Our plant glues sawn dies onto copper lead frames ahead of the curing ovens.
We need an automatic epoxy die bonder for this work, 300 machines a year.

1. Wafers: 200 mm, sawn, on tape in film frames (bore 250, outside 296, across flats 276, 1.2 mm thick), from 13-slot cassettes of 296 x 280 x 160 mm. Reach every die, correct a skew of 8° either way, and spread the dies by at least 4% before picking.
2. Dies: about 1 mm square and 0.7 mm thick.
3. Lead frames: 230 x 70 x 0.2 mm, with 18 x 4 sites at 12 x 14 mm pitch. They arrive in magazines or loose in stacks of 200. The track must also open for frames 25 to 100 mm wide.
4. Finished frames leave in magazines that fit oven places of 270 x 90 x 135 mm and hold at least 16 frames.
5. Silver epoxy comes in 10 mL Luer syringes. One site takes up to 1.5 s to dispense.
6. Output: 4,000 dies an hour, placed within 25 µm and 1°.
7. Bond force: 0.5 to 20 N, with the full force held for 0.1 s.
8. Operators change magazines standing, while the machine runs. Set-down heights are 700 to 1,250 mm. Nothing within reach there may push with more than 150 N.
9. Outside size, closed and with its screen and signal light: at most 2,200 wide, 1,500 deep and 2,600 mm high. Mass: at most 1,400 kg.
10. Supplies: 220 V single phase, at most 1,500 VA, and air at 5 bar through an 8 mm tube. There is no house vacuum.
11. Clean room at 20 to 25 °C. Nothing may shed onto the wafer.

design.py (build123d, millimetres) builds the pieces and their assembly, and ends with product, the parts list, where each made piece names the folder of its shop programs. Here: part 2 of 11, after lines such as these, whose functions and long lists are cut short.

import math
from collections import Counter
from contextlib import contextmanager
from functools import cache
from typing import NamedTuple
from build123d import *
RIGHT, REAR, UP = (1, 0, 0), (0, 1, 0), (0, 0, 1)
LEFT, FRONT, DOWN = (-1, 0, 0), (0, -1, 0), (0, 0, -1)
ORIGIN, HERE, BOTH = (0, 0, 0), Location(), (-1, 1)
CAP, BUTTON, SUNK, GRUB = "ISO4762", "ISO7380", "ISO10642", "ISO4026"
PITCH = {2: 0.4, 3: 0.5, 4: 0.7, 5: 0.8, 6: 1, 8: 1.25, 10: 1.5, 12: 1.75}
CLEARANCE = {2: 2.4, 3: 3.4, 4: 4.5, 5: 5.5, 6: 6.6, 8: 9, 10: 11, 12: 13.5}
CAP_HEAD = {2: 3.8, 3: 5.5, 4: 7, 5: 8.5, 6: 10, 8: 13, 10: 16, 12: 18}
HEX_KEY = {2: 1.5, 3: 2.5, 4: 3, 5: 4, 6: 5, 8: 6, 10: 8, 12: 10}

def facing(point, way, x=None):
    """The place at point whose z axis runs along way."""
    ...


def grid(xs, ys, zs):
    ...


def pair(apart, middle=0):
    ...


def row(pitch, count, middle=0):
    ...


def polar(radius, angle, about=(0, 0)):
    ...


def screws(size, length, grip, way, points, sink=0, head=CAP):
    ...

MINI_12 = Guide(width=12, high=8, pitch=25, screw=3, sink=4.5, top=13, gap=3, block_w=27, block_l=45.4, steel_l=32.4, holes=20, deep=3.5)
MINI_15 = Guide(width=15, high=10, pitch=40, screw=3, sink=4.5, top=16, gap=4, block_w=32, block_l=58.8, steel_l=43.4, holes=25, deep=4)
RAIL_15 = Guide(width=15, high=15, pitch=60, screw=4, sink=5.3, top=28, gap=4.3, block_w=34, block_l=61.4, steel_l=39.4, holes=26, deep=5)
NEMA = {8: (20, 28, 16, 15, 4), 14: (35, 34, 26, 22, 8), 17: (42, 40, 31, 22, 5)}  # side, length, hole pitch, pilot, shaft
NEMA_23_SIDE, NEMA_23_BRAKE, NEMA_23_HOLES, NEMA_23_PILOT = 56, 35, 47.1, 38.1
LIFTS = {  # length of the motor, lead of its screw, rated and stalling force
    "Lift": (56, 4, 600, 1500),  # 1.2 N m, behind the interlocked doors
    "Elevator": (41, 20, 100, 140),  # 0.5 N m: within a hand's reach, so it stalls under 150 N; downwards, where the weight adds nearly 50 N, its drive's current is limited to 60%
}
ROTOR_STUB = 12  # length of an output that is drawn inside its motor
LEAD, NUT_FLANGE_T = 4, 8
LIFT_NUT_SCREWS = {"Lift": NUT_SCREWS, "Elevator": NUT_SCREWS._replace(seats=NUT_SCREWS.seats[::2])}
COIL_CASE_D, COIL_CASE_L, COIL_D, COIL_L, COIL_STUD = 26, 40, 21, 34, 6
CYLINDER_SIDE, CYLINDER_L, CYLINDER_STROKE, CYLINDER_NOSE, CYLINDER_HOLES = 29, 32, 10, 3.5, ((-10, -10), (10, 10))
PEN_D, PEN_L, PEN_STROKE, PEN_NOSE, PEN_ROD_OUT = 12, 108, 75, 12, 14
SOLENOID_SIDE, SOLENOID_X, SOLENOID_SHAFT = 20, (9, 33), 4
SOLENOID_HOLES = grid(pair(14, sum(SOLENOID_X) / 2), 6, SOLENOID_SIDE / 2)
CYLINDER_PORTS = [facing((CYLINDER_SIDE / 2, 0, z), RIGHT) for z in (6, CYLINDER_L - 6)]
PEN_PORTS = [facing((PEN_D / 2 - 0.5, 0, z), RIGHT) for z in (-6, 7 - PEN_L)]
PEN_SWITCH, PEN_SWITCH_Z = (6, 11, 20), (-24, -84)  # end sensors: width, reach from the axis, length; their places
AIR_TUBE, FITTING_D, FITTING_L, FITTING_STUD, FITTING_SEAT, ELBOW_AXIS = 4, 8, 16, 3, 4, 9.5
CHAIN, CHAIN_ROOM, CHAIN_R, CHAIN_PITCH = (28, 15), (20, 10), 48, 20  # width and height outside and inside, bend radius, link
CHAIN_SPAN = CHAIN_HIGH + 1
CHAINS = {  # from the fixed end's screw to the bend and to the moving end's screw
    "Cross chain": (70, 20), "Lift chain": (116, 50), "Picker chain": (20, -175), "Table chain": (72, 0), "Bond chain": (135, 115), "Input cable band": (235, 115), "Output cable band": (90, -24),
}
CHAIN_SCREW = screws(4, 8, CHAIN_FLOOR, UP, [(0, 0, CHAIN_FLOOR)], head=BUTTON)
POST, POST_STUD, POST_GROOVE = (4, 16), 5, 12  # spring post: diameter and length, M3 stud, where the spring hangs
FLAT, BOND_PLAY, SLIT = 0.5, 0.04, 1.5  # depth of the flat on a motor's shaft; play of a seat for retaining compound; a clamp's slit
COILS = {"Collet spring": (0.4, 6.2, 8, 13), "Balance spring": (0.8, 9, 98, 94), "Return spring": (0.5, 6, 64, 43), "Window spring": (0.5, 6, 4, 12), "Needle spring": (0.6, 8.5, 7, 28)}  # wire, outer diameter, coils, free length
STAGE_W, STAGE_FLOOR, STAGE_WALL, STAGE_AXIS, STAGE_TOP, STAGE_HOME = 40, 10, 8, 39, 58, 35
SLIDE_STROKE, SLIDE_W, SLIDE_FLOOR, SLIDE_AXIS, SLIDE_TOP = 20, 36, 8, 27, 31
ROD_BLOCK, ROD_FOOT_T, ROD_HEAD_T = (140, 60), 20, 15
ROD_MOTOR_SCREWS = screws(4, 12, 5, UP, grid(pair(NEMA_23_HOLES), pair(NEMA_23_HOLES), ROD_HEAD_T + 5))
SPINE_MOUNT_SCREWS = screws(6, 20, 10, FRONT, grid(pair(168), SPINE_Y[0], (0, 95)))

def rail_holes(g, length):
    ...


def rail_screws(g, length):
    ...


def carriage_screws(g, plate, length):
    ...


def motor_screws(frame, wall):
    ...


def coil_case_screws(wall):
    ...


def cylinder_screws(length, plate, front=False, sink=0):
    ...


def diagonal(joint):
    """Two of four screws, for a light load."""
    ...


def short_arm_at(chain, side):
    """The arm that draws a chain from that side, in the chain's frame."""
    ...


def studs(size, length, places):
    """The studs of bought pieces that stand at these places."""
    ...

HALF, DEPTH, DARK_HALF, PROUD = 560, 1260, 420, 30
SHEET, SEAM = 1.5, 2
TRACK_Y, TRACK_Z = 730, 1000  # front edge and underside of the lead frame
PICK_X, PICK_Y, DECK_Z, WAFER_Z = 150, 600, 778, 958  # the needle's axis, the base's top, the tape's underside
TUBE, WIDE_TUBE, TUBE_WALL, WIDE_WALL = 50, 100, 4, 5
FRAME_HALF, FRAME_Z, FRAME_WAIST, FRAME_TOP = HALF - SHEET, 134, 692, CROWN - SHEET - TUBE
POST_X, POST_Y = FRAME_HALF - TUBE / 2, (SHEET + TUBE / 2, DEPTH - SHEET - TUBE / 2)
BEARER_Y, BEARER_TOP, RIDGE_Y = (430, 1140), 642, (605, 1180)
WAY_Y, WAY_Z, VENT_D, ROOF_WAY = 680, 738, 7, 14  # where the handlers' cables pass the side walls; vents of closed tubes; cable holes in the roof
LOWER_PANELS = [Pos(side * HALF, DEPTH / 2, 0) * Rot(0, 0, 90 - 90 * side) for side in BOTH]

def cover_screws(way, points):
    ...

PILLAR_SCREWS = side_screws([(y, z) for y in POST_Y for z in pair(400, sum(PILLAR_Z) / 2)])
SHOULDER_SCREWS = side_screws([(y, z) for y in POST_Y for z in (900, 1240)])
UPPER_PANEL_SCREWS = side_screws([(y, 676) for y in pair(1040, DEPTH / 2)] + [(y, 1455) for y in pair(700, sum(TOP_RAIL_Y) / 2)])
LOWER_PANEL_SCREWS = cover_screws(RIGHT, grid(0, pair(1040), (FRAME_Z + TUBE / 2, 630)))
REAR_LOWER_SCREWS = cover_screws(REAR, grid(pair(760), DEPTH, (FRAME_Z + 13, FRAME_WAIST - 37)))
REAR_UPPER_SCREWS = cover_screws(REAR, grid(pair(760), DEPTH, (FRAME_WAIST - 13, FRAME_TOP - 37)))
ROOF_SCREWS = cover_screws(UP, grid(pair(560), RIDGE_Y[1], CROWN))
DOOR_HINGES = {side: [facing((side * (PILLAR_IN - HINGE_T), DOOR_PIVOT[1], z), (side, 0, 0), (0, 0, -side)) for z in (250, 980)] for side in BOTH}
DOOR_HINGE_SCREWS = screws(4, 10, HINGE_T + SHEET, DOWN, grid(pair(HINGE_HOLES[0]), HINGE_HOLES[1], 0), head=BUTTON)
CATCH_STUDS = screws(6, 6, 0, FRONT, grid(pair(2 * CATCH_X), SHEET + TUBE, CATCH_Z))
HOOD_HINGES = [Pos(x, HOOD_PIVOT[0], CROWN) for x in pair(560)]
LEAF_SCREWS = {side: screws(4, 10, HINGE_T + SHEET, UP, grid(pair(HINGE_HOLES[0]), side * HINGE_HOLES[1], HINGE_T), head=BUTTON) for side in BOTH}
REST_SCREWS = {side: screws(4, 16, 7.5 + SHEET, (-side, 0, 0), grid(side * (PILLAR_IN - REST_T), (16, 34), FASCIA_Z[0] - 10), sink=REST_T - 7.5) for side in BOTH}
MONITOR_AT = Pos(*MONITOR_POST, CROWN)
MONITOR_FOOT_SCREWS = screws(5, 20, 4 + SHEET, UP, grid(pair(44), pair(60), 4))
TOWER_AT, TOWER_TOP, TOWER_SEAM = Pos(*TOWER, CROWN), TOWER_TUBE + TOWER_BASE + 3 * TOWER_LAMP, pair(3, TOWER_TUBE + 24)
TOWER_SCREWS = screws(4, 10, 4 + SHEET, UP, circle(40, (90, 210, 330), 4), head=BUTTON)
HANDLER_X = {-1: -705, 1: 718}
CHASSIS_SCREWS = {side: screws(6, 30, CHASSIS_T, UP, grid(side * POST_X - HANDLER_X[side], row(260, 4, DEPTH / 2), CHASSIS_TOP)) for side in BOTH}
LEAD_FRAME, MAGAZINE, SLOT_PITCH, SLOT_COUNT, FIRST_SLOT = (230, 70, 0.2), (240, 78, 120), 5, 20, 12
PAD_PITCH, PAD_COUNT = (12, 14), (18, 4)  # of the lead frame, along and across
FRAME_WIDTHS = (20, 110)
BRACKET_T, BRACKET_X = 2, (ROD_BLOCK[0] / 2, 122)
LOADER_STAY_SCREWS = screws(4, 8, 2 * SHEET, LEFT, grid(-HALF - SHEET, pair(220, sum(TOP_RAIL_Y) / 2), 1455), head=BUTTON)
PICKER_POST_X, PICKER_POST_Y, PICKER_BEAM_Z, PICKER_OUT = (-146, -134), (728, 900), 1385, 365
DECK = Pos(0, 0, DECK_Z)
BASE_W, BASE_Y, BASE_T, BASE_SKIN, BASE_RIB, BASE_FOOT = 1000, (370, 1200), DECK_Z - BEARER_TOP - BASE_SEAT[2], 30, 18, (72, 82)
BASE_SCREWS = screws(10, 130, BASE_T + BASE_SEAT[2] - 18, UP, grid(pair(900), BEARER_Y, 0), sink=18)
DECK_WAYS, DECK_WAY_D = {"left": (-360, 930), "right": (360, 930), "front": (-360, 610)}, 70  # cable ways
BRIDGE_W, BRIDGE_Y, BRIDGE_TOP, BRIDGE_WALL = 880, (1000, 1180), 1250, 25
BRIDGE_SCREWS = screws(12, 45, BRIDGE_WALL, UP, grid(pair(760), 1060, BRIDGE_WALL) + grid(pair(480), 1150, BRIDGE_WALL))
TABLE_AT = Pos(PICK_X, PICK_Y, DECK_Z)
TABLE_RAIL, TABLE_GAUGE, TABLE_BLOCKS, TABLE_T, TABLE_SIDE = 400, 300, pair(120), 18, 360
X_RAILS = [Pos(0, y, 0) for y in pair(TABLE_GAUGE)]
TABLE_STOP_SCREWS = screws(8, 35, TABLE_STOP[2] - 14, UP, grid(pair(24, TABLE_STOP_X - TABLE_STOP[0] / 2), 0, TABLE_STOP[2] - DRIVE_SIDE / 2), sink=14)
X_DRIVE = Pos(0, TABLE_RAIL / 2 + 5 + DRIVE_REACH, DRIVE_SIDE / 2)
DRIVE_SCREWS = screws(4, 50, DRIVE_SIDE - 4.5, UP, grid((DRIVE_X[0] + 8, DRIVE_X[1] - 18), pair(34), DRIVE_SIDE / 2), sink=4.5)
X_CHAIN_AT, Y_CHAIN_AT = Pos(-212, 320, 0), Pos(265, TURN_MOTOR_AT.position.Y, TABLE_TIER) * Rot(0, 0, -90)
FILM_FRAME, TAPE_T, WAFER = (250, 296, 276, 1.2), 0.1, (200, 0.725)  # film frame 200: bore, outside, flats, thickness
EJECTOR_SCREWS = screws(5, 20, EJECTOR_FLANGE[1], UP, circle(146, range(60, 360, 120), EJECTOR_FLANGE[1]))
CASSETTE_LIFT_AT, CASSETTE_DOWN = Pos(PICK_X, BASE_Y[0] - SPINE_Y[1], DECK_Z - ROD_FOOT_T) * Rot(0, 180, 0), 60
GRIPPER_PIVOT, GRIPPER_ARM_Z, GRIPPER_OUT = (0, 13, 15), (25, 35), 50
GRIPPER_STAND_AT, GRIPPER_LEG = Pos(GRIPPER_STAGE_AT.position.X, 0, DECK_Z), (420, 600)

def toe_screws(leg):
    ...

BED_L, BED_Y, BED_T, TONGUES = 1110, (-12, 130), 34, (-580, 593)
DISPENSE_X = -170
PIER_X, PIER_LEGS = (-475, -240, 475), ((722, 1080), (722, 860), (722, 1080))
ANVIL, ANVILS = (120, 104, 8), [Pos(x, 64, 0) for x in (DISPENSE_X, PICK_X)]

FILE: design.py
ANVIL_SCREWS = screws(3, 10, 4.5, UP, grid(pair(ANVIL[0] - 12), 0, 0), sink=3.5)
ANVIL_HOLES = {  # diameter and places of the suction holes
    "Dispense anvil": (1.5, row(PAD_PITCH[0], 8)),  # each dispenser serves half of the columns, so the frame's ends stay 67 from the middle
    "Bond anvil": (1.8, row(4.5, 5)),  # with its first or last column at the site, the frame's end is 13 from the middle
}
ANVIL_PORTS, GALLERY_Y = [facing((x, BED_Y[1], -26), REAR, way) for x, way in ((DISPENSE_X, LEFT), (PICK_X, RIGHT))], 94
TRACK_SENSOR_AT = facing((-520, 15, -BED_T), DOWN)  # finds the frame's leading edge
TONGUE_T, FLARE, RAMP = 12, (20, 1.6), (12, 1.5)  # length and depth of the lead-ins at the track's mouth
EXIT_SENSOR_AT = facing((TONGUES[1] - 10, 16, -TONGUE_T), DOWN)  # proves that the frame has left the track
GUIDE_FEET, GUIDE_FOOT_L, WIDTH_ARM_WEB = (-520, -60, 250, 520), 30, 4  # the rear guide slides on the bed beside the anvils
REAR_RAIL, REAR_LIP, EDGE_PLAY, WHEEL_RELIEF, WIDTH_OUT = (1160, 24, 8), 3, 0.1, 0.8, 65
GUIDE_END = (30, 5)  # length and height of the ends that pass the side walls
REAR_RAIL_AT = Pos(0, LEAD_FRAME[1], 0)
WIDTH_STAGE_AT = Pos(0, 346, REAR_RAIL[2] - STAGE_TOP) * Rot(0, 0, -90)
WIDTH_ARM_SCREWS = screws(4, 16, 10, UP, grid(pair(24), LEAD_FRAME[1] + REAR_RAIL[1] / 2, REAR_RAIL[2] + 10))
KICKER_AT, THIN_NUT = facing((442, LEAD_FRAME[1] - 5, 16), RIGHT, UP), 2.2
PAWL_T, PAWL_W, PAWL_L, PAWL_HEEL, PAWL_SET = 0.8, 5, 69, 3, 2  # its heel clears the bed by 3; unloaded, it points 2 degrees further down than it sits
KICKER_SCREWS = screws(3, 25, 20, UP, grid(KICKER_AT.position.X + PEN_NOSE / 2, pair(12, LEAD_FRAME[1] + REAR_RAIL[1] / 2), REAR_RAIL[2] + 20))

# Indexers: origin at the jaw; the input head reaches to the right of it
INDEX_RAIL, INDEX_Z, MAGNET_SHAFT_D, FORCER, SHAFT_HOLDER_L = 1040, -18, 16, (80, 30), 50
INDEX_RAIL_AT = facing((0, BED_Y[0], INDEX_Z), FRONT, RIGHT)
CLAW_Y = (BED_Y[0] - MINI_15.top - 8, BED_Y[0] - MINI_15.top)
MAGNET_SHAFT_Y, CLAW_CARRIAGE, CLAW_FORCER = CLAW_Y[0] - FORCER[1] / 2, 48, 106
JAW_X, JAW_REACH, JAW_PIVOT = {1: -328, -1: 330}, {1: (-528, PICK_X - 25), -1: (PICK_X + 25, 528)}, (0, CLAW_Y[0] - 2, 9)
JAW_PADS = {"Upper jaw": Pos(0, 4.5 - JAW_PIVOT[1], LEAD_FRAME[2] - JAW_PIVOT[2]), "Gripper finger": Pos(0, -17, FILM_FRAME[3] - GRIPPER_PIVOT[2])}  # from each pivot
SHAFT_HOLDERS = [Pos(x, 0, 0) for x in pair(BED_L - SHAFT_HOLDER_L)]
SHAFT_HOLDER_Y, SHAFT_HOLDER_FOOT = (MAGNET_SHAFT_Y - 13, MAGNET_SHAFT_Y + 11), 15
SHAFT_HOLDER_SCREWS = screws(5, 20, SHAFT_HOLDER_FOOT - 5.5, DOWN, grid(pair(34), BED_Y[0] + 8, -BED_T - SHAFT_HOLDER_FOOT), sink=5.5)
LOWER_JAW_SCREWS = screws(3, 10, 6, FRONT, grid(pair(8), CLAW_Y[0], INDEX_Z), sink=2)
# The indexers' cable bands, in the track's frame. The input's stands upright, the output's lies on its side; the trays under them leave only the wafer gripper's way open.
CLAW_TOP, FORCER_FRONT, FORCER_EYE, CHAIN_TRAY_T = JAW_PIVOT[2] - SOLENOID_SIDE / 2, MAGNET_SHAFT_Y - FORCER[1] / 2, (30, 11), 4
FORCER_CHAIN_SCREW = studs(4, 5, [facing((FORCER_EYE[0], -FORCER[1] / 2, FORCER_EYE[1]), FRONT)])
INPUT_CHAIN_AT = Pos(-165, FORCER_FRONT - 2 - CHAIN[0] / 2, CLAW_TOP - CHAIN_SPAN) * Rot(0, 0, 180)
OUTPUT_CHAIN_AT = facing((278, FORCER_FRONT - CHAIN_SPAN, INDEX_Z + FORCER_EYE[1]), REAR, RIGHT)
INPUT_TRAY_X, OUTPUT_TRAY_X = (-505, -215, -135, PICK_X - 14), (PICK_X + SOLENOID_X[1] + 6, 266)  # start, end of the flange, riser and end of the shield; start of the shield and of the lip
INPUT_TRAY_SCREWS = screws(5, 20, CHAIN_TRAY_T, FRONT, grid(PIER_X[:2], PIER_LEGS[0][0] - TRACK_Y - CHAIN_TRAY_T, INPUT_CHAIN_AT.position.Z - 22))
OUTPUT_TRAY_SCREWS = screws(4, 12, CHAIN_TRAY_T, FRONT, grid(pair(30), SHAFT_HOLDER_Y[0] - CHAIN_TRAY_T, -BED_T - 10))
CHAIN_DRIVER_SCREWS = screws(3, 8, BRACKET_T, UP, grid(pair(8, CLAW_CARRIAGE), sum(CLAW_Y) / 2, CLAW_TOP + BRACKET_T))

# Window clamp: origin on the track at the bond site
CLAMP_AT, CLAMP_LIFT, CLAMP_T, CLAMP_FILLET, CLAMP_HOLDER_Z, CLAMP_ARMS = Pos(PICK_X, 0, 0), 5, 3, 1, (10, 16), (33, 47)
CLAMP_MIDDLE, CLAMP_CYLINDER_AT = 38, facing((0, 185, -5 - CYLINDER_L), UP, REAR)
CLAMP_ROD_TOP = CYLINDER_NOSE + CYLINDER_STROKE - CLAMP_LIFT - 5
CLAMP_SHAFTS, CLAMP_SHAFT, CLAMP_BUSH = grid(pair(68), CLAMP_CYLINDER_AT.position.Y, 0), (8, 40), (8, 12, 20)
CLAMP_PLAY = 0.07  # ground off the shafts where they slide; pressing the bushes in takes up to 0.03 of it
CLAMP_BLOCK_SCREWS = screws(5, 20, 12, REAR, grid(pair(112), BED_Y[1] + 12, -12))
CLAMP_ROD_SCREW = screws(4, 16, CLAMP_HOLDER_Z[1] - CLAMP_ROD_TOP - 4, UP, [(0, CLAMP_CYLINDER_AT.position.Y, CLAMP_HOLDER_Z[1])], sink=4)
CLAMP_TUNNEL, CLAMP_WINDOW = (11, 1.5), 30  # width and height of the way over each row of pads; length of its window
CLAMP_FLOAT, CLAMP_HANGERS, CLAMP_SPRING_Z, CLAMP_SPRING_SEAT = (-1, 2), grid(pair(78), 42, 0), (7, 13), 6.5  # the window hangs on two sprung shoulder screws
SHOULDER_SCREW, SHOULDER_HEAD = (4, 10, 4), (7, 3)  # diameter and length of the shoulder, length of the M3 thread
SITE_LIGHT_SCREWS = screws(3, 8, SHEET, UP, grid(-sum(CLAMP_ARMS) / 2, pair(40, CLAMP_MIDDLE), CLAMP_HOLDER_Z[1] + SHEET))
BAR_LIGHT, BAR_LIGHT_HOLES, WING_T = (76, 16, 10), 48, CLAMP_HOLDER_Z[1] - CLAMP_HOLDER_Z[0]
BAR_LIGHT_SCREWS = screws(3, 8, SHEET, DOWN, grid(pair(BAR_LIGHT_HOLES), 0, -SHEET))
WING_LIGHT_SCREWS = screws(3, 8, WING_T - 3, DOWN, grid(pair(BAR_LIGHT_HOLES), 0, -WING_T), sink=3)
SITE_LIGHT_TILT, SITE_LIGHT_KNEE, SITE_LIGHT_LEAF = 35, (-49, 28), 22
SITE_LIGHT_AT = Pos(SITE_LIGHT_KNEE[0], CLAMP_MIDDLE, SITE_LIGHT_KNEE[1]) * Rot(0, SITE_LIGHT_TILT, 0) * Pos(BAR_LIGHT[1] / 2 - SITE_LIGHT_LEAF, 0, SHEET) * Rot(0, 0, 90)
TRACK_LIGHTS = [SITE_LIGHT_AT, Pos(CLAMP_ARMS[0] + BAR_LIGHT[0] / 2, 78, CLAMP_HOLDER_Z[1])]  # one aims at the bond site, one grazes the bonded dies


def forcer_screws(side):
    return diagonal(screws(3, 10, 4.5, REAR, grid(pair(60, side * CLAW_FORCER), CLAW_Y[1], pair(22, INDEX_Z)), sink=3.5))


def solenoid_screws(side):
    return screws(3, 25, SOLENOID_SIDE, UP, [(side * x, y, z) for x, y, z in SOLENOID_HOLES]).at(Pos(*JAW_PIVOT))


# Bond head: origin at the collet's tip, which is drawn over the needle at its travelling height
COLLET_Z = TRACK_Z + 12
BOND_AT = Pos(PICK_X, PICK_Y, COLLET_Z)
BOND_Y_TRAVEL, BOND_Z_TRAVEL, TOUCHDOWN = (-5, TRACK_Y + FRAME_WIDTHS[1] + 2 - PICK_Y), (WAFER_Z - COLLET_Z, 2), 1.5
BOND_ARM_W, BOND_ARM_Z, BOND_ARM_TOP, BOND_ARM_POST, CHORD, BOND_SLIDE_X = 22, (44, 81), 122, 30, 4, 85
COLLET_BEARING, SPINDLE_Z, COLLET_PULLEY, COLLET_SPRING_Z = (6, 13, 5), (41, 92), 12, 30
SPINDLE_BORE, DOG_W, COLLET_NECK, COLLET_BORES, COLLET_STEP, COLLET_TOP = 3, 1.8, 4.6, (0.6, 1.2), 7, SPINDLE_Z[1] + 9
COLLET_SPACER = (11, COLLET_BEARING[1] - 0.1, 26)  # between the outer rings
COLLET_PLAY, DOG_PLAY, COLLET_SPIGOT, COLLET_ENCODER = 0.006, 0.01, (1.97, 5), (16, 4)  # the shaft is ground to its honed bore, which holds the tip within 0.008
COLLET_MOTOR_AT = Pos(42, 0, BOND_ARM_Z[1] - CHORD)
SWIVEL_X, SWIVEL_Z, SWIVEL_BORE = (-10, -4.5, 6), (98, 107), 2  # back, front of the legs and of the head; the head's underside and top
SWIVEL_PORT, BARB = facing((SWIVEL_X[2], 0, 103.5), RIGHT), (3, 2, 5)  # lengths of the barb's M3 stud, hexagon and nipple
SWIVEL_SCREWS = screws(2, 20, 16, UP, grid(-7.3, pair(16), SWIVEL_Z[1]), sink=SWIVEL_Z[1] - BOND_ARM_Z[1] - 16)
TIE_SCREWS = screws(2, 5, 2, DOWN, grid(pair(36, COLLET_MOTOR_AT.position.X), pair(14), BOND_ARM_Z[0] - 2))
HEAD_BOARD, HEAD_BOARD_AT = (14, 24, 1.6), facing((0, -BOND_ARM_W / 2, 62.5), FRONT, RIGHT)
HEAD_PLUG_PITCH, HEAD_PLUGS = 1, [(-3.4, 0), (3.4, -1)]  # for the cable and for the motor
HEAD_BOARD_SCREWS = screws(2, 5, HEAD_BOARD[2], UP, grid(0, pair(18), HEAD_BOARD[2]))
Z_RAIL, Z_CARRIAGE, Z_PLATE_T = 105, 25.5, 10
Z_RAIL_AT = facing((BOND_SLIDE_X, BOND_ARM_W / 2 + MINI_12.top, 72.5), FRONT, UP)
BOND_ARM_SCREWS = carriage_screws(MINI_12, BOND_ARM_W, 16).at(Z_RAIL_AT * Pos(Z_CARRIAGE, 0, 0))
Z_MOTOR_AT = Pos(BOND_SLIDE_X, 0, BOND_ARM_TOP)
Z_YOKE, Z_YOKE_D, Z_POLE_D, Z_MAGNET, Z_COIL, Z_COIL_Z = (6, 111), 40, 20, (28, 33.9, 97), (23, 27, 40), 60
Z_YOKE_BORE, Z_YOKE_DEEP, Z_POLE_PIN, Z_WINDING = 34, 98, 12, (660, 0.3)  # turns and wire
Z_YOKE_SCREWS = screws(4, 16, Z_PLATE_T, UP, grid(pair(24), 0, Z_YOKE[1] + Z_PLATE_T))
Z_PILOT, DATUM = (10, 2), 1.5  # pilots centre the pole in the Z plate and the bobbin in the arm; rail and carriage lie against datum edges of this height
BOBBIN_SCREW, BOBBIN_FLAT = screws(4, 12, 4 + Z_PILOT[1], UP, [(0, 0, 4)]), 11.7  # the distance of the flange's flat from the axis
Z_SCALE, Z_READER_AT = 72, facing((BOND_SLIDE_X + BOND_ARM_POST / 2, 5, 98), RIGHT, UP)
Z_SCALE_AT = facing((BOND_SLIDE_X + SLIDE_W / 2, Z_RAIL_AT.position.Y + Z_PLATE_T / 2, Z_READER_AT.position.Z + sum(BOND_Z_TRAVEL) / 2), RIGHT, UP)
Z_READER_SCREWS = screws(2, 5, 2, UP, grid(pair(8), 0, 2))
X_SLIDE_AT = facing((BOND_SLIDE_X, Z_RAIL_AT.position.Y + Z_PLATE_T + SLIDE_TOP, 72), FRONT, LEFT)
Z_PLATE_SCREWS = screws(4, 12, Z_PLATE_T - 4.5, UP, grid(pair(26), 0, SLIDE_TOP + Z_PLATE_T), sink=4.5).at(X_SLIDE_AT)
BOND_CARRIAGE_X, BOND_CARRIAGE_Y, BOND_BEAM_Z, BOND_RAIL = (130, 140), 70, (25, 175), 420
BOND_CARRIAGE_HALF, BOND_MID_Y = 62, 188  # half the carriage's length; the middle of its travel
BOND_BEAM_X, BOND_BEAM_Y = (BOND_CARRIAGE_X[1] + MINI_15.top, 196), (-44, BRIDGE_Y[0] - PICK_Y)
BOND_RAILS = [(facing((BOND_BEAM_X[0], BOND_MID_Y, z), LEFT, REAR), [y + BOND_CARRIAGE_Y - BOND_MID_Y for y in ys]) for z, ys in ((45, pair(80)), (155, [0]))]
BOND_CARRIAGE_SCREWS = carriage_screws(MINI_15, 10, 8).at(*(place * Pos(x, 0, 0) for place, xs in BOND_RAILS for x in xs))
MAGNET_TRACK, MOTOR_COIL, MOTOR_HIGH = (384, 50, 8.2), (143, 53), 40
MAGNET_TRACK_AT = facing((BOND_CARRIAGE_X[1] + MOTOR_HIGH, BOND_MID_Y, sum(BOND_BEAM_Z) / 2), LEFT, REAR)
MOTOR_COIL_AT = MAGNET_TRACK_AT * Pos(BOND_CARRIAGE_Y - MAGNET_TRACK_AT.position.Y, 0, 0)
MAGNET_TRACK_SCREWS = screws(4, 10, 4.5, UP, grid(row(144, 3), pair(42), 4.5), head=BUTTON)
MOTOR_COIL_SCREWS = screws(4, 10, 5.5, UP, grid(pair(50), pair(30), MOTOR_HIGH + 10), sink=4.5)
Y_SCALE, SCALE_AT = 300, facing((BOND_BEAM_X[0], BOND_MID_Y, 66.5), LEFT, REAR)
READ_HEAD_AT = SCALE_AT * Pos(BOND_CARRIAGE_Y - SCALE_AT.position.Y, 0, 0)
READ_HEAD_SCREWS = screws(3, 10, 6, UP, grid(pair(30), 0, MINI_15.top + 10), sink=4)
BOND_BEAM_BACK, BOND_RIB, BOND_FLANGE, BOND_MIDDLE = (216, 262), 14, 34, sum(BOND_BEAM_Z) / 2  # the back at the tip and at the root
BOND_BEAM_SCREWS = screws(12, 45, BRIDGE_WALL - 3, REAR, grid((180, 240), BOND_BEAM_Y[1] + BRIDGE_WALL, pair(110, BOND_MIDDLE)), sink=3)
BOND_DOWELS = grid(210, BOND_BEAM_Y[1], pair(110, BOND_MIDDLE))
ABSORBER_D, ABSORBER_Z, ABSORBER_STROKE = 12, (-45, 15), 10  # shock absorbers, M12 x 1; the rails run on past their stroke
ABSORBER_REACH = BOND_CARRIAGE_HALF + 1 + ABSORBER_STROKE + ABSORBER_Z[1]
ABSORBERS = [facing((BOND_CARRIAGE_X[0] + 3, BOND_CARRIAGE_Y + end + side * ABSORBER_REACH, 82), (0, -side, 0), UP) for side, end in zip(BOTH, BOND_Y_TRAVEL)]  # in a block on the beam, and in the bridge
ABSORBER_BLOCK = ((122, BOND_BEAM_X[0]), (ABSORBERS[0].position.Y - 18, ABSORBERS[0].position.Y), pair(92, BOND_MIDDLE))
ABSORBER_BLOCK_SCREWS = screws(6, 30, 18, LEFT, grid(ABSORBER_BLOCK[0][0], sum(ABSORBER_BLOCK[1]) / 2, pair(76, BOND_MIDDLE)), sink=16)
COLLET_VALVE, COLLET_VALVE_AT = (40, 30, 10), facing((BOND_CARRIAGE_X[0], BOND_CARRIAGE_Y, 155), LEFT, REAR)
COLLET_VALVE_SCREWS = screws(3, 16, COLLET_VALVE[2], UP, grid(pair(24), 0, COLLET_VALVE[2]))
BOND_CHAIN_AT = Pos(BOND_BEAM_X[0] + 10, BOND_CARRIAGE_Y + CHAINS["Bond chain"][1], BOND_BEAM_Z[1]) * Rot(0, 0, -90)
BOND_CHAIN_ARM_AT = BOND_CHAIN_AT * short_arm_at("Bond chain", -1)
CARRIAGE_WALL = (X_SLIDE_AT.position.Y, X_SLIDE_AT.position.Y + 12)
CARRIAGE_WALL_SCREWS = screws(5, 20, 4.5, RIGHT, grid(BOND_CARRIAGE_X[1], sum(CARRIAGE_WALL) / 2, (54, 108)), sink=5.5)
BALANCE_POSTS = [facing((BOND_SLIDE_X + x, -7, z), RIGHT) for x, z in ((BOND_ARM_POST / 2, 76), (SLIDE_W / 2, BOND_ARM_TOP + Z_YOKE[1] + Z_PLATE_T / 2))]  # on the arm and on the Z plate

# Optics: origin over the needle, at the height of the bridge's top
OPTICS_AT = Pos(PICK_X, PICK_Y, BRIDGE_TOP)
OPTICS_BEAM = ((-85, -25), (-130, 540), (0, 40))
OPTICS_BEAM_SCREWS = screws(8, 35, 20, UP, grid(pair(30, -55), (430, 510), 40), sink=20)
LIGHT_BOX, HANGER_X_SPAN = (50, (-110, 25), (-122, -70)), (-37, -25)
OPTICS_HANGER_SCREWS = screws(5, 55, 40, UP, grid(sum(HANGER_X_SPAN) / 2, (-90, 5), 40))
LAMP_Z, LAMP_D, LAMP_LEAD = sum(LIGHT_BOX[2]) / 2, 20, 10  # the coaxial lamp's axis and diameter, and where its lead leaves
SIDE_LIGHT_Y, SIDE_LIGHT_TILT, SIDE_LIGHT_KNEE, SIDE_LIGHT_LEAF = -14, 20, (-64, -94), 36
LIGHT_BOX_SCREWS = [screws(4, 25, 12 + t, LEFT, grid(HANGER_X_SPAN[0] - t, pair(62, SIDE_LIGHT_Y), z)) for z, t in zip(pair(36, LAMP_Z), (0, SHEET))]  # the upper ones also hold the light
LIGHT_COVER_SCREWS = screws(3, 10, 3, FRONT, grid((3, 19), LIGHT_BOX[1][0] - 3, LAMP_Z + 14))
LIGHT_COVER_HOLES = grid((-19, -11), LIGHT_BOX[1][0], pair(12, LAMP_Z + 8))
SIDE_LIGHT_AT = Pos(SIDE_LIGHT_KNEE[0], SIDE_LIGHT_Y, SIDE_LIGHT_KNEE[1]) * Rot(0, -90 - SIDE_LIGHT_TILT, 0) * Pos(BAR_LIGHT[1] / 2 - SIDE_LIGHT_LEAF, 0, SHEET) * Rot(0, 0, -90)
LENS_D, LENS_L, LENS_SEAT, CAMERA = 28, 110, 12, (29, 42)
CAMERA_OUT, LENS_CLAMP_T, BOND_LENS_Z = 40, 20, -36
SITE_Y, SITE_TRAVEL = TRACK_Y + LEAD_FRAME[1] / 2, (-LEAD_FRAME[1] / 2, FRAME_WIDTHS[1] - LEAD_FRAME[1] / 2)
CAMERA_STAGE_AT = facing((sum(OPTICS_BEAM[0]) / 2, SITE_Y - PICK_Y - STAGE_HOME - CAMERA_OUT, 0), DOWN, REAR)
LENS_CLAMP_AT = Pos(0, SITE_Y - PICK_Y, -STAGE_TOP - LENS_CLAMP_T)
LENS_CLAMP_SCREW = screws(4, 25, 15.5, FRONT, [(20, -20, LENS_CLAMP_T / 2)], sink=4.5)
IONISER_AT, IONISER_POST, IONISER_NOZZLE = Pos(OPTICS_BEAM[0][0], -10, sum(OPTICS_BEAM[2]) / 2), -48, (-16, 40, -90)  # the post and the nozzle's inlet, from the stud

# Dispensers: origin at the nozzle's tip
DISPENSER_PLATE_AT, DISPENSER_PLATE = Pos(DISPENSE_X, SITE_Y, BRIDGE_TOP), (150, (-30, 385), (0, 25))
DISPENSER_PLATE_SCREWS = screws(8, 35, 25, UP, grid(pair(100), (275, 355), 25))
DISPENSE_DOWN, DISPENSE_LENS_Z = SLIDE_STROKE / 2 - 1, -72  # the nozzle works 1 short of its buffer; the ring light hangs above the slides
DISPENSERS = {side: Pos(side * 50, 0, TRACK_Z + DISPENSE_DOWN + 0.3 - BRIDGE_TOP) for side in BOTH}
DISPENSER_HIGH, SYRINGE_D, SYRINGE_HOLD, SYRINGE_BACK, DISPENSER_SADDLE = -DISPENSERS[1].position.Z, 19, 75, 22, 53
DISPENSER_STAGE_AT = facing((0, DISPENSER_SADDLE - STAGE_HOME - CAMERA_OUT, DISPENSER_HIGH), DOWN, REAR)
DISPENSER_X_AT = {side: facing((0, SYRINGE_BACK + 2 * SLIDE_TOP, SYRINGE_HOLD), FRONT, (side, 0, 0)) for side in BOTH}
DISPENSER_Z_AT = facing((0, SYRINGE_BACK + SLIDE_TOP, SYRINGE_HOLD), FRONT, UP)
SYRINGE_HOLDER_SCREWS = screws(4, 10, 3.5, UP, grid(pair(26), 0, SLIDE_TOP + 8), sink=4.5).at(DISPENSER_Z_AT)
SYRINGE_SCREW = screws(3, 16, 8, RIGHT, [(8, -16, SYRINGE_HOLD)])

# Services. A unit's origin is the middle of its back, and z points away from what carries it.
PLATE_Y, PLATE_T, PLATE_W, PLATE_Z = BEARER_Y[0] + WIDE_TUBE / 2, 5, 900, (140, 636)
PLATE_SCREWS = screws(5, 20, PLATE_T, REAR, grid(pair(800), PLATE_Y + PLATE_T, (FRAME_Z + TUBE / 2, BEARER_TOP - TUBE / 2)))
FLOOR_Z, FLOOR_T, FLOOR_PAN = FRAME_Z + TUBE, 4, (1000, 340)
FLOORS = [Pos(0, y, FLOOR_Z) for y in pair(680, DEPTH / 2)]
FLOOR_SCREWS = screws(5, 20, FLOOR_T, UP, grid(pair(970), 0, FLOOR_T))
CABLE_TRAY_AT, CABLE_TRAY = Pos(0, 710, FLOOR_Z), (FLOOR_PAN[0], 160, 40)
CABLE_TRAY_SCREWS = screws(5, 20, SHEET, UP, grid(pair(970), 10, SHEET))
EARTH_AT, LUG_T, LUG_L, LUG_AXIS = Pos(-400, POST_Y[1], FLOOR_Z), 0.8, 21.5, 2.5
EARTH_TAB, DOOR_TAB, PANEL_TAB = (6.3, 0.8, 10), (390, 450), (-215, 240)  # the tab; x and z on the doors and on the rear panel
DIN_RAIL, DIN_Z, DUCT, DUCT_Z, DUCT_PITCH = (840, 35, 7.5), (500, 255), (840, 60, 60), 370, 20
DIN_WEB = 1.5  # the rail's screws end inside the plate, short of the units on its back
DIN_SCREWS = screws(4, 6, DIN_WEB, UP, grid(row(400, 3), 0, DIN_WEB), head=BUTTON)
DUCT_SCREWS = screws(4, 6, 2, UP, grid(pair(700), 0, 2), head=BUTTON)
DIN_DEVICES = {  # width, height, depth, terminals a side
    "Circuit breaker": (35.6, 85, 68, 2), "Contactor": (45, 77, 86, 4), "Safety relay": (22.5, 99, 110, 4), "Mains filter": (50, 100, 70, 2), "End stop": (9.5, 45, 30, 1),
    "Supply 24 V": (60, 125, 110, 4), "Supply 48 V": (85, 125, 110, 5), "Input output module": (140, 90, 70, 20), "Terminal row": (186, 56, 46, 30),
}
DIN_ROWS = (  # start along x, devices
    (-412, ("End stop", *["Circuit breaker"] * 3, "Mains filter", *["Contactor"] * 2, "Safety relay", "Supply 24 V", "Supply 48 V", "End stop")),
    (-380, ("Terminal row", "Input output module", "Input output module", "Terminal row")),
)
UNITS = {  # width, height, depth
    "Computer": (400, 230, 150), "Transformer": (170, 150, 170), "Vacuum pump": (200, 110, 140), "Motion rack": (230, 170, 200),
    "Servo drive": (40, 150, 135), "Valve manifold": (190, 70, 60), "Air service unit": (60, 150, 70), "Dispense controller": (170, 150, 80),
}
UNIT_EAR = 12
PUMP_MOTOR, PUMP_HEAD, PUMP_INLET, PUMP_TERMINALS = (90, 120), (80, 22), (60, -20, UNITS["Vacuum pump"][2]), (-40, 0, 128)
VACUUM_FILTER, FILTER_THREAD, FILTER_SOCKET = (36, 70), (10, 8), 12
PUMP_MOUNT = (15, 20)  # four carry the pump at 12 Hz, a quarter of its speed


def on_plate(x, z, way):
    return facing((x, PLATE_Y + (PLATE_T if way == REAR else 0), z), way, (-way[1], 0, 0))


UNIT_PLACES = {
    "Computer": [FLOORS[0] * Pos(-230, -20, FLOOR_T)],
    "Transformer": [FLOORS[1] * Pos(-330, 0, FLOOR_T)],
    "Vacuum pump": [FLOORS[1] * Pos(330, 0, FLOOR_T + PUMP_MOUNT[1])],
    "Dispense controller": [FLOORS[1] * Pos(x, 0, FLOOR_T) for x in pair(200)],
    "Motion rack": [on_plate(x, 470, REAR) for x in row(250, 3, -60)],
    "Servo drive": [on_plate(x, 470, REAR) for x in pair(56, 375)],
    "Valve manifold": [on_plate(160, 275, REAR)],
    "Air service unit": [on_plate(340, 280, REAR)],
}


def din_terminals(name, side):
    """The mouths of a rail device's lower or upper terminals."""
    wide, high, deep, count = DIN_DEVICES[name]
    return grid(row(wide / count, count), side * 0.39 * high, DIN_RAIL[2] + 0.7 * deep)


def unit_strips(name):
    """Where a unit's rows of connectors stand along its width."""
    count = max(round(UNITS[name][0] / 32), 1)
    return row(UNITS[name][0] / count, count)


def unit_screws(name):
    wide, high, _ = UNITS[name]
    counts = {"Transformer": (2, 2), "Vacuum pump": (2, 2), "Motion rack": (1, 2)}.get(name, (1, 1))  # in the lower ear and in the upper
    return screws(4, 6, 2, UP, [(x, y, 2) for y, count in zip(pair(high + UNIT_EAR), counts) for x in row(wide - 30, count)], head=BUTTON)


PUMP_MOUNTS = [UNIT_PLACES["Vacuum pump"][0] * Pos(seat.position.X, seat.position.Y, -PUMP_MOUNT[1]) for seat in unit_screws("Vacuum pump").seats]


# Cables and hoses: diameter, bend radius in diameters, finish
MAINS, POWER, CONTROL, EARTH = (6, 3, "black rubber"), (5, 3, "#2a3f8f plastic"), (4, 3, "grey plastic"), (3.5, 3, "#9cb826 plastic")
MOTOR, SIGNAL, DATA = (4.8, 4, "#d9741c plastic"), (3, 4, "black plastic"), (5, 4, "#3d8f4a plastic")
AIR, VACUUM, AIR_MAIN, VACUUM_MAIN = (AIR_TUBE, 10, "#2f6fb5 plastic"), (AIR_TUBE, 10, "white plastic"), (8, 10, "#2f6fb5 plastic"), (8, 10, "white plastic")
LANE_PITCH, DUCT_Y, SILL_WAY_X, SILL_WAY_Z, PILLAR_WAY = 4.2, PLATE_Y - DUCT[2] / 2, 528, FLOOR_Z + 24, (472, 121)
SOFT_VACUUM, SOFT_AIR, OVERHEAD = (3, 4, "white rubber"), (3, 4, "#2f6fb5 plastic"), BRIDGE_TOP + 62
CORES = [(1, 10, colour + " plastic") for colour in ("#b03a2e", "#2b2b2d", "#e0b92a", "#2f4fb5")]
TIE_SLOT, TIE_PITCH = (8, 3), 60  # in pairs, for cable ties
TROUGH_AT, TROUGH = Pos(PICK_X + sum(OPTICS_BEAM[0]) / 2, DECK_WAYS["left"][1], BRIDGE_TOP + OPTICS_BEAM[2][1]), ((-410, 110), 50, 14)  # on the optics beam
TROUGH_SCREWS = cover_screws(UP, grid(pair(36), 0, SHEET))
LADDER_AT, LADDER, LADDER_FOOT = Pos(DECK_WAYS["left"][0], BRIDGE_Y[0], 1060), (56, 50, 360), 26  # on the bridge's front
LADDER_SCREWS = cover_screws(FRONT, grid(-LADDER[0] / 2 - 15, -SHEET, pair(LADDER[2] - 80)))
PILLAR_CHANNEL = (22, 36, (400, 1270))  # welded to the waist rail
CABLE_WAYS = {  # the runs in which cables are tied together: the way that each joins, and its corners toward that
    "duct": (None, *grid(pair(2 * SILL_WAY_X), DUCT_Y, DUCT_Z)),
    "upper row": ("duct", *grid((0, -440), DUCT_Y, DIN_Z[0] + 76)),
    "mains": ("duct", *grid((440, -SILL_WAY_X), 765, SILL_WAY_Z), (-SILL_WAY_X, DUCT_Y, SILL_WAY_Z)),
    "tray": ("duct", *grid((-500, SILL_WAY_X), WAY_Y, SILL_WAY_Z), (SILL_WAY_X, DUCT_Y, SILL_WAY_Z)),
    **{("pillar", side): ("duct", *grid(side * PILLAR_WAY[0], PILLAR_WAY[1], (1280, DUCT_Z)), (side * PILLAR_WAY[0], DUCT_Y - 50, DUCT_Z)) for side in BOTH},
    **{("post", side): ("tray", *grid(side * 501, BASE_Y[1] + 1, (1500, 260)), (side * 501, WAY_Y, 260)) for side in BOTH},
    **{("handler", side): ("tray", *grid((side * 880, side * POST_X), WAY_Y, WAY_Z), *grid((side * POST_X, side * 450), WAY_Y, 300)) for side in BOTH},
    "picker": (("handler", -1), *grid(HANDLER_X[-1] + PICKER_POST_X[0] - 14, 840, (1340, WAY_Z))),
    "rack": ("tray", *grid((-420, 440), 800, 590), *grid(440, (800, WAY_Y), 250)),
    **{("deck", name): ("rack", *grid(x, y, (DECK_Z + 50, 600))) for name, (x, y) in DECK_WAYS.items()},
    "optics": (("deck", "left"), *grid((200, DECK_WAYS["left"][0]), DECK_WAYS["left"][1], OVERHEAD)),
    "beam": (("deck", "right"), *grid(425, DECK_WAYS["right"][1], (1200, DECK_Z + 50))),
}

# All that is screwed to the frame
FRAME_SCREWS = [
    *(joint[side] for joint in (PILLAR_SCREWS, SHOULDER_SCREWS, UPPER_PANEL_SCREWS, REST_SCREWS) for side in BOTH),
    *(CHASSIS_SCREWS[side].at(Pos(HANDLER_X[side], 0, 0)) for side in BOTH),
    LOWER_PANEL_SCREWS.at(*LOWER_PANELS), REAR_LOWER_SCREWS, REAR_UPPER_SCREWS, ROOF_SCREWS, CATCH_STUDS,
    DOOR_HINGE_SCREWS.at(*DOOR_HINGES[-1], *DOOR_HINGES[1]), LEAF_SCREWS[1].at(*HOOD_HINGES),
    MONITOR_FOOT_SCREWS.at(MONITOR_AT), TOWER_SCREWS.at(TOWER_AT), PLATE_SCREWS, BASE_SCREWS.at(DECK), FLOOR_SCREWS.at(*FLOORS),
    LOADER_STAY_SCREWS, CABLE_TRAY_SCREWS.at(CABLE_TRAY_AT),
]

# All that is screwed to the base
DECK_SCREWS = [
    BRIDGE_SCREWS.at(DECK), SPINE_MOUNT_SCREWS.at(CASSETTE_LIFT_AT), toe_screws(GRIPPER_LEG).at(GRIPPER_STAND_AT), CHAIN_SCREW.at(TABLE_AT * X_CHAIN_AT),
    *(joint.at(TABLE_AT) for joint in (EJECTOR_SCREWS, rail_screws(RAIL_15, TABLE_RAIL).at(*X_RAILS), DRIVE_SCREWS.at(X_DRIVE), TABLE_STOP_SCREWS.at(X_DRIVE))),
    *(toe_screws(leg).at(Pos(x, 0, DECK_Z)) for x, leg in zip(PIER_X, PIER_LEGS)),
]


# ==================== Features


def span(size):
    return pair(size) if isinstance(size, (int, float)) else tuple(sorted(size))


def block(x, y, z, r=0, along=Axis.Z, mode=Mode.ADD):
    """A box, with radius r on the edges along one axis."""
    (x0, x1), (y0, y1), (z0, z1) = span(x), span(y), span(z)
    box = Solid.make_box(x1 - x0, y1 - y0, z1 - z0, Plane((x0, y0, z0)))
    add(box.fillet(r, box.edges().filter_by(along)) if r else box, mode=mode)


def pocket(x, y, z, r=0, along=Axis.Z):
    block(x, y, z, r, along, Mode.SUBTRACT)


def boss(d, length, *points, way=UP, mode=Mode.ADD):
    add([Solid.make_cylinder(d / 2, length, Plane(point, z_dir=way)) for point in points or [ORIGIN]], mode=mode)


def bore(d, depth, *points, way=UP):
    boss(d, depth, *points, way=way, mode=Mode.SUBTRACT)


def outline(points):
    """A sketch through (u, v) or (u, v, corner radius)."""
    with BuildSketch() as sketch:
        with BuildLine():
            Polyline(*(point[:2] for point in points), close=True)
        make_face()
        for u, v, r in (point for point in points if len(point) == 3):
            fillet(sketch.vertices().sort_by_distance((u, v, 0))[0], r)
    return sketch.sketch


def prism(sketch, x=None, y=None, z=None, mode=Mode.ADD):
    """A sketch extruded along the axis that is given; it is drawn in the other two, in their order."""
    lo, hi = span(x or y or z)
    plane, way = (Plane.YZ.offset(lo), RIGHT) if x else (Plane.XZ.offset(-lo), REAR) if y else (Plane.XY.offset(lo), UP)
    extrude(plane * sketch, amount=hi - lo, dir=way, mode=mode)


def turned(points, at=HERE, mode=Mode.ADD):
    """A profile of (diameter, z) or (diameter, z, corner radius), revolved about the z axis of at."""
    profile = at * (Plane.XZ * outline([(d / 2, *rest) for d, *rest in points]))
    revolve(profile, Axis(at.position, Plane(at).z_dir), mode=mode)


def drafted(sketch, plane, depth, angle, r=0, mode=Mode.ADD):
    """A sketch drawn off a plane with draft, with radius r round its far end."""
    for solid in extrude(sketch, amount=depth, dir=UP, taper=angle, mode=Mode.PRIVATE).solids():
        add(plane * (solid.fillet(r, solid.edges().group_by(Axis.Z)[-1]) if r else solid), mode=mode)


def flatted(d):
    """The hole for a shaft with a flat toward x."""
    with BuildSketch() as sketch:
        Circle((d + BOND_PLAY) / 2)
        with Locations(((d + BOND_PLAY) / 2 - FLAT, 0)):
            Rectangle(d, d, align=(Align.MIN, Align.CENTER), mode=Mode.SUBTRACT)
    return sketch.sketch


def hexagon(flats, z, mode=Mode.ADD):
    prism(outline([polar(flats / math.sqrt(3), 60 * k) for k in range(6)]), z=z, mode=mode)


def slots(length, width, points, angle=0):
    with BuildSketch() as sketch:
        with Locations(*points):
            SlotOverall(length, width, rotation=angle)
    return sketch.sketch


def tube(x, y, z, wall):
    """A hollow section along its longest size."""
    sizes = [span(x), span(y), span(z)]
    k = max(range(3), key=lambda i: sizes[i][1] - sizes[i][0])
    along = (Axis.X, Axis.Y, Axis.Z)[k]
    block(*sizes, 1.5 * wall, along)
    pocket(*((lo, hi) if i == k else (lo + wall, hi - wall) for i, (lo, hi) in enumerate(sizes)), 0.5 * wall, along)


def folded(points, t=SHEET, r=None):
    """The section of a sheet that lies to the left of a path, bent at an inside radius of r or one thickness."""
    path, r = [Vector(*point) for point in points], r or t
    ways = [(b - a).normalized() for a, b in zip(path, path[1:])]
    near, far = [], []
    for point, a, b in zip(path, ways[:1] + ways, ways + ways[-1:]):
        other = point + Vector(-a.Y - b.Y, a.X + b.X) * (t / (1 + a.dot(b)))
        turn = a.cross(b).Z
        radii = ((), ()) if abs(turn) < 1e-6 else ((r + t,), (r,)) if turn > 0 else ((r,), (r + t,))
        near.append((point.X, point.Y, *radii[0]))
        far.append((other.X, other.Y, *radii[1]))
    return outline(near + far[::-1])


def flange(start, end, out, up, high, t=SHEET):
    """An edge flange on the outer corner from start to end, with a relief at each end. It stands along up; out points off the sheet."""
    plane = Plane(start, x_dir=out, z_dir=Vector(out).cross(Vector(up)))
    run, relief = Vector(end) - Vector(start), 2 * t + 0.5
    way = run.normalized()
    extrude(plane * outline([(-2 * t, 0), (0, 0), (0, t), (-2 * t, t)]), amount=run.length, dir=way, mode=Mode.SUBTRACT)
    extrude(Pos(way * relief) * (plane * folded([(-3 * t, 0), (0, 0), (0, high)], t)), amount=run.length - 2 * relief, dir=way)


def drill(*joints, at=HERE):
    """Clearance holes, counterbores and countersinks for these screws, in a piece that lies at at."""
    tools = []
    for s in joints:
        for seat in s.seats:
            plane, d = Plane(at.inverse() * seat), CLEARANCE[s.size]
            tools.append(Solid.make_cylinder(d / 2, s.grip, plane.offset(-s.grip)))
            if s.sink:
                tools.append(Solid.make_cylinder((CAP_HEAD[s.size] + (1 if s.size > 3 else 0.5)) / 2, s.sink, plane))
            if s.head == SUNK:
                deep = 1.12 * s.size - d / 2
                tools.append(Solid.make_cone(d / 2, 1.12 * s.size, deep, plane.offset(-deep)))
    add(tools, mode=Mode.SUBTRACT)


def tap(*joints, at=HERE, deep=None):
    """Tapped holes for these screws, two pitches past their tips unless deep is given."""
    tools = []
    for s in joints:
        depth = deep or math.ceil(s.length - s.grip + 2 * PITCH[s.size])
        tools += [Solid.make_cylinder(s.size / 2, depth, Plane(at.inverse() * seat).offset(-s.grip - depth)) for seat in s.seats]
    add(tools, mode=Mode.SUBTRACT)


def sockets(d, depth, *places):
    """Holes that go in from these places, against their z axes."""
    with Locations(*places):
        bore(d, depth, way=DOWN)


# ==================== Pieces

# ---- Standard parts


@cache
def make_screw(head, size, length):
    key = HEX_KEY[size] if head == CAP else size / 2 if head == GRUB else {3: 2, 4: 2.5, 5: 3, 6: 4}[size]
    top = {CAP: size, BUTTON: 0.55 * size}.get(head, 0)
    heads = {
        CAP: [(size, 0), (CAP_HEAD[size], 0), (CAP_HEAD[size], top)],
        BUTTON: [(size, 0), (1.9 * size, 0), (1.75 * size, 0.4 * top), (0.9 * size, top)],
        SUNK: [(size, -0.62 * size), (2.24 * size, 0)],
        GRUB: [(size, 0)],
    }
    with BuildPart() as screw:
        turned([(0, -length), (size, -length), *heads[head], (0, top)])
        hexagon(key, (top - 0.45 * size, top), Mode.SUBTRACT)
    return screw.part


@cache
def make_ring(inner, outer, length):
    with BuildPart() as ring:
        boss(outer, length)
        bore(inner, length)
    return ring.part


@cache
def make_nut(size, flats, high):
    with BuildPart() as nut:
        hexagon(flats, (0, high))
        bore(size, high)
    return nut.part


def rail_section(g, play=0):
    w, h = g.width / 2 + play, g.high
    half = [(w, 0), (w, 0.45 * h), (w - 1, 0.62 * h), (w, 0.8 * h), (w, h + play)]
    return outline(half + [(-y, z) for y, z in half[::-1]])


@cache
def make_rail(g, length):
    with BuildPart() as rail:
        prism(rail_section(g), x=length)
        drill(screws(g.screw, 0, g.high - g.sink, UP, grid(rail_holes(g, length), 0, g.high), sink=g.sink))
    return rail.part


@cache
def make_carriage(g):
    with BuildPart() as carriage:
        block(g.steel_l, g.block_w, (g.gap, g.top))
        block(g.block_l, g.block_w - 1, (g.gap, g.top - 0.5))  # end caps with wipers
        prism(rail_section(g, 0.05), x=g.block_l, mode=Mode.SUBTRACT)
        bore(g.screw, g.deep, *grid(pair(g.holes), pair(g.holes), g.top), way=DOWN)
    return carriage.part


@cache
def make_stepper(frame):
    side, length, _, pilot, shaft = NEMA[frame]
    with BuildPart() as case:
        block(side, side, (-length, 0), side / 5)
        for cap in ((-length, -0.8 * length), (-0.2 * length, 0)):
            block(side, side, cap, side / 14)
        boss(pilot, 1.5)
        bore(shaft + 0.1, ROTOR_STUB + 1.5, (0, 0, -ROTOR_STUB))
        tap(motor_screws(frame, 4), deep=2.5 if frame == 8 else 4.5)
    return case.part


@cache
def make_motor_shaft(d, length, flat=True):
    with BuildPart() as shaft:
        boss(d, length + ROTOR_STUB, (0, 0, -ROTOR_STUB))
        if flat:
            pocket((d / 2 - FLAT, d), d, (2.5, length))
    return shaft.part


@cache
def make_lift_motor(kind):
    """Flange on z = 0, body above it, brake on top."""
    length = LIFTS[kind][0]
    with BuildPart() as case:
        block(NEMA_23_SIDE, NEMA_23_SIDE, (0, length), 4)
        for x, y, _ in grid(pair(NEMA_23_SIDE), pair(NEMA_23_SIDE), 0):
            pocket(pair(19, x), pair(19, y), (5, length), 4)
        boss(48, length + NEMA_23_BRAKE)
        boss(NEMA_23_PILOT, 1.6, way=DOWN)
        bore(12.1, ROTOR_STUB + 1.6, (0, 0, -1.6))
        drill(ROD_MOTOR_SCREWS, at=Pos(0, 0, ROD_HEAD_T))
    return case.part


@cache
def make_motor_screw(d, length, journal):
    """A ball screw that is its motor's shaft, from the flange's face to the shoulder of its journal."""
    with BuildPart() as screw:
        turned([(0, -ROTOR_STUB), (d, -ROTOR_STUB), (d, length - 0.5), (journal - 0.04, length - 0.5), (journal - 0.04, length + 7.5), (0, length + 7.5)])
    return screw.part


@cache
def make_ball_nut(kind="Lift"):
    """The flange bears on z = 0; the barrel lies below."""
    with BuildPart() as nut:
        boss(37, NUT_FLANGE_T)
        block(37, 24, (0, NUT_FLANGE_T), mode=Mode.INTERSECT)
        boss(19.96, 28, way=DOWN)
        bore(12.1, 28 + NUT_FLANGE_T, (0, 0, -28))
        drill(LIFT_NUT_SCREWS[kind])
    return nut.part


@cache
def make_coil_case():
    with BuildPart() as case:
        boss(COIL_CASE_D, COIL_CASE_L)
        bore(COIL_D + 0.6, COIL_L - 2, (0, 0, COIL_CASE_L), way=DOWN)
        tap(coil_case_screws(6), deep=5)
    return case.part


@cache
def make_coil():
    """Its face is z = 0, with an M4 stud."""
    with BuildPart() as coil:
        boss(COIL_D, COIL_L, way=DOWN)
        boss(4, COIL_STUD)
    return coil.part


@cache
def make_cylinder():
    with BuildPart() as body:
        block(CYLINDER_SIDE, CYLINDER_SIDE, (0, CYLINDER_L), 3)
        turned([(0, 8), (16, 8), (16, 14 + CYLINDER_STROKE), (8.1, 14 + CYLINDER_STROKE), (8.1, CYLINDER_L), (0, CYLINDER_L)], mode=Mode.SUBTRACT)
        tap(cylinder_screws(10, 4), cylinder_screws(10, 4, front=True), deep=8)
        sockets(5, 4, *CYLINDER_PORTS)  # M5
        for y in pair(16):
            pocket(pair(1, CYLINDER_SIDE / 2), pair(4, y), (0, CYLINDER_L))  # the end sensors lie in these grooves
    return body.part


@cache
def make_cylinder_rod():
    tip = CYLINDER_L + CYLINDER_NOSE
    with BuildPart() as rod:
        turned([(0, 8), (15.9, 8), (15.9, 14), (8, 14), (8, tip), (4, tip), (4, tip - 9), (0, tip - 9)])
    return rod.part


@cache
def make_pen_cylinder():
    """The nose, M10 x 1, begins at z = 0."""
    with BuildPart() as body:
        turned([(0, -PEN_L), (PEN_D, -PEN_L), (PEN_D, 0), (10, 0), (10, PEN_NOSE), (4.1, PEN_NOSE), (4.1, -10), (10, -10), (10, -18 - PEN_STROKE), (0, -18 - PEN_STROKE)])
        with Locations(*PEN_PORTS):
            bore(FITTING_D + 1, 1)
        sockets(5, FITTING_STUD + 0.3, *PEN_PORTS)  # M5
        for z in PEN_SWITCH_Z:
            block(PEN_SWITCH[0], (PEN_D / 2 - 0.9, PEN_SWITCH[1]), pair(PEN_SWITCH[2], z))
    return body.part


@cache
def make_pen_rod():
    with BuildPart() as rod:
        turned([(0, -18 - PEN_STROKE), (9.9, -18 - PEN_STROKE), (9.9, -10 - PEN_STROKE), (4, -10 - PEN_STROKE), (4, PEN_ROD_OUT + 6), (0, PEN_ROD_OUT + 6)])
    return rod.part


@cache
def make_solenoid():
    """Rotary solenoid along x, beside the jaw at the origin."""
    with BuildPart() as case:
        block(SOLENOID_X, SOLENOID_SIDE, SOLENOID_SIDE, 1, Axis.X)
        bore(SOLENOID_SHAFT + 0.1, ROTOR_STUB, (SOLENOID_X[0], 0, 0), way=RIGHT)
        bore(CLEARANCE[3], SOLENOID_SIDE, *[(x, side * y, z) for x, y, z in SOLENOID_HOLES for side in BOTH], way=DOWN)
    return case.part


@cache
def make_pulley(d, hole, wide):
    with BuildPart() as pulley:
        turned([(0, 0), (d + 3, 0), (d + 3, 1), (d, 1), (d, wide - 1), (d + 3, wide - 1), (d + 3, wide), (0, wide)])
        prism(flatted(hole), z=(0, wide), mode=Mode.SUBTRACT)
    return pulley.part


@cache
def make_spring_post():
    d, length = POST
    with BuildPart() as post:
        turned([(0, -POST_STUD), (3, -POST_STUD), (3, 0), (d, 0), (d, length - 1), (d + 1.5, length - 1), (d + 1.5, length), (0, length)])
        hexagon(5.5, (0, 3))
    return post.part


@cache
def make_spring(name, length):
    wire, outer, *_ = COILS[name]
    return make_ring(outer - 2 * wire, outer, length)


def hung_length(posts):
    """Of a spring between two posts."""
    return round(max(map(abs, posts[1].position - posts[0].position)) - POST[0], 1)


def make_o_ring(inside, cord):
    with BuildPart() as ring:
        Torus((inside + cord) / 2, cord / 2)
    return ring.part


def make_roof_bush():
    """Lines the cable hole through the roof and the beam under it; its top is z = 0."""
    d, foot = ROOF_WAY - 0.1, -SHEET - TUBE_WALL
    with BuildPart() as bush:
        turned([(11, 0, 0.5), (d, 0), (d, foot - 2, 0.5), (11, foot - 2, 0.5)])
    return bush.part
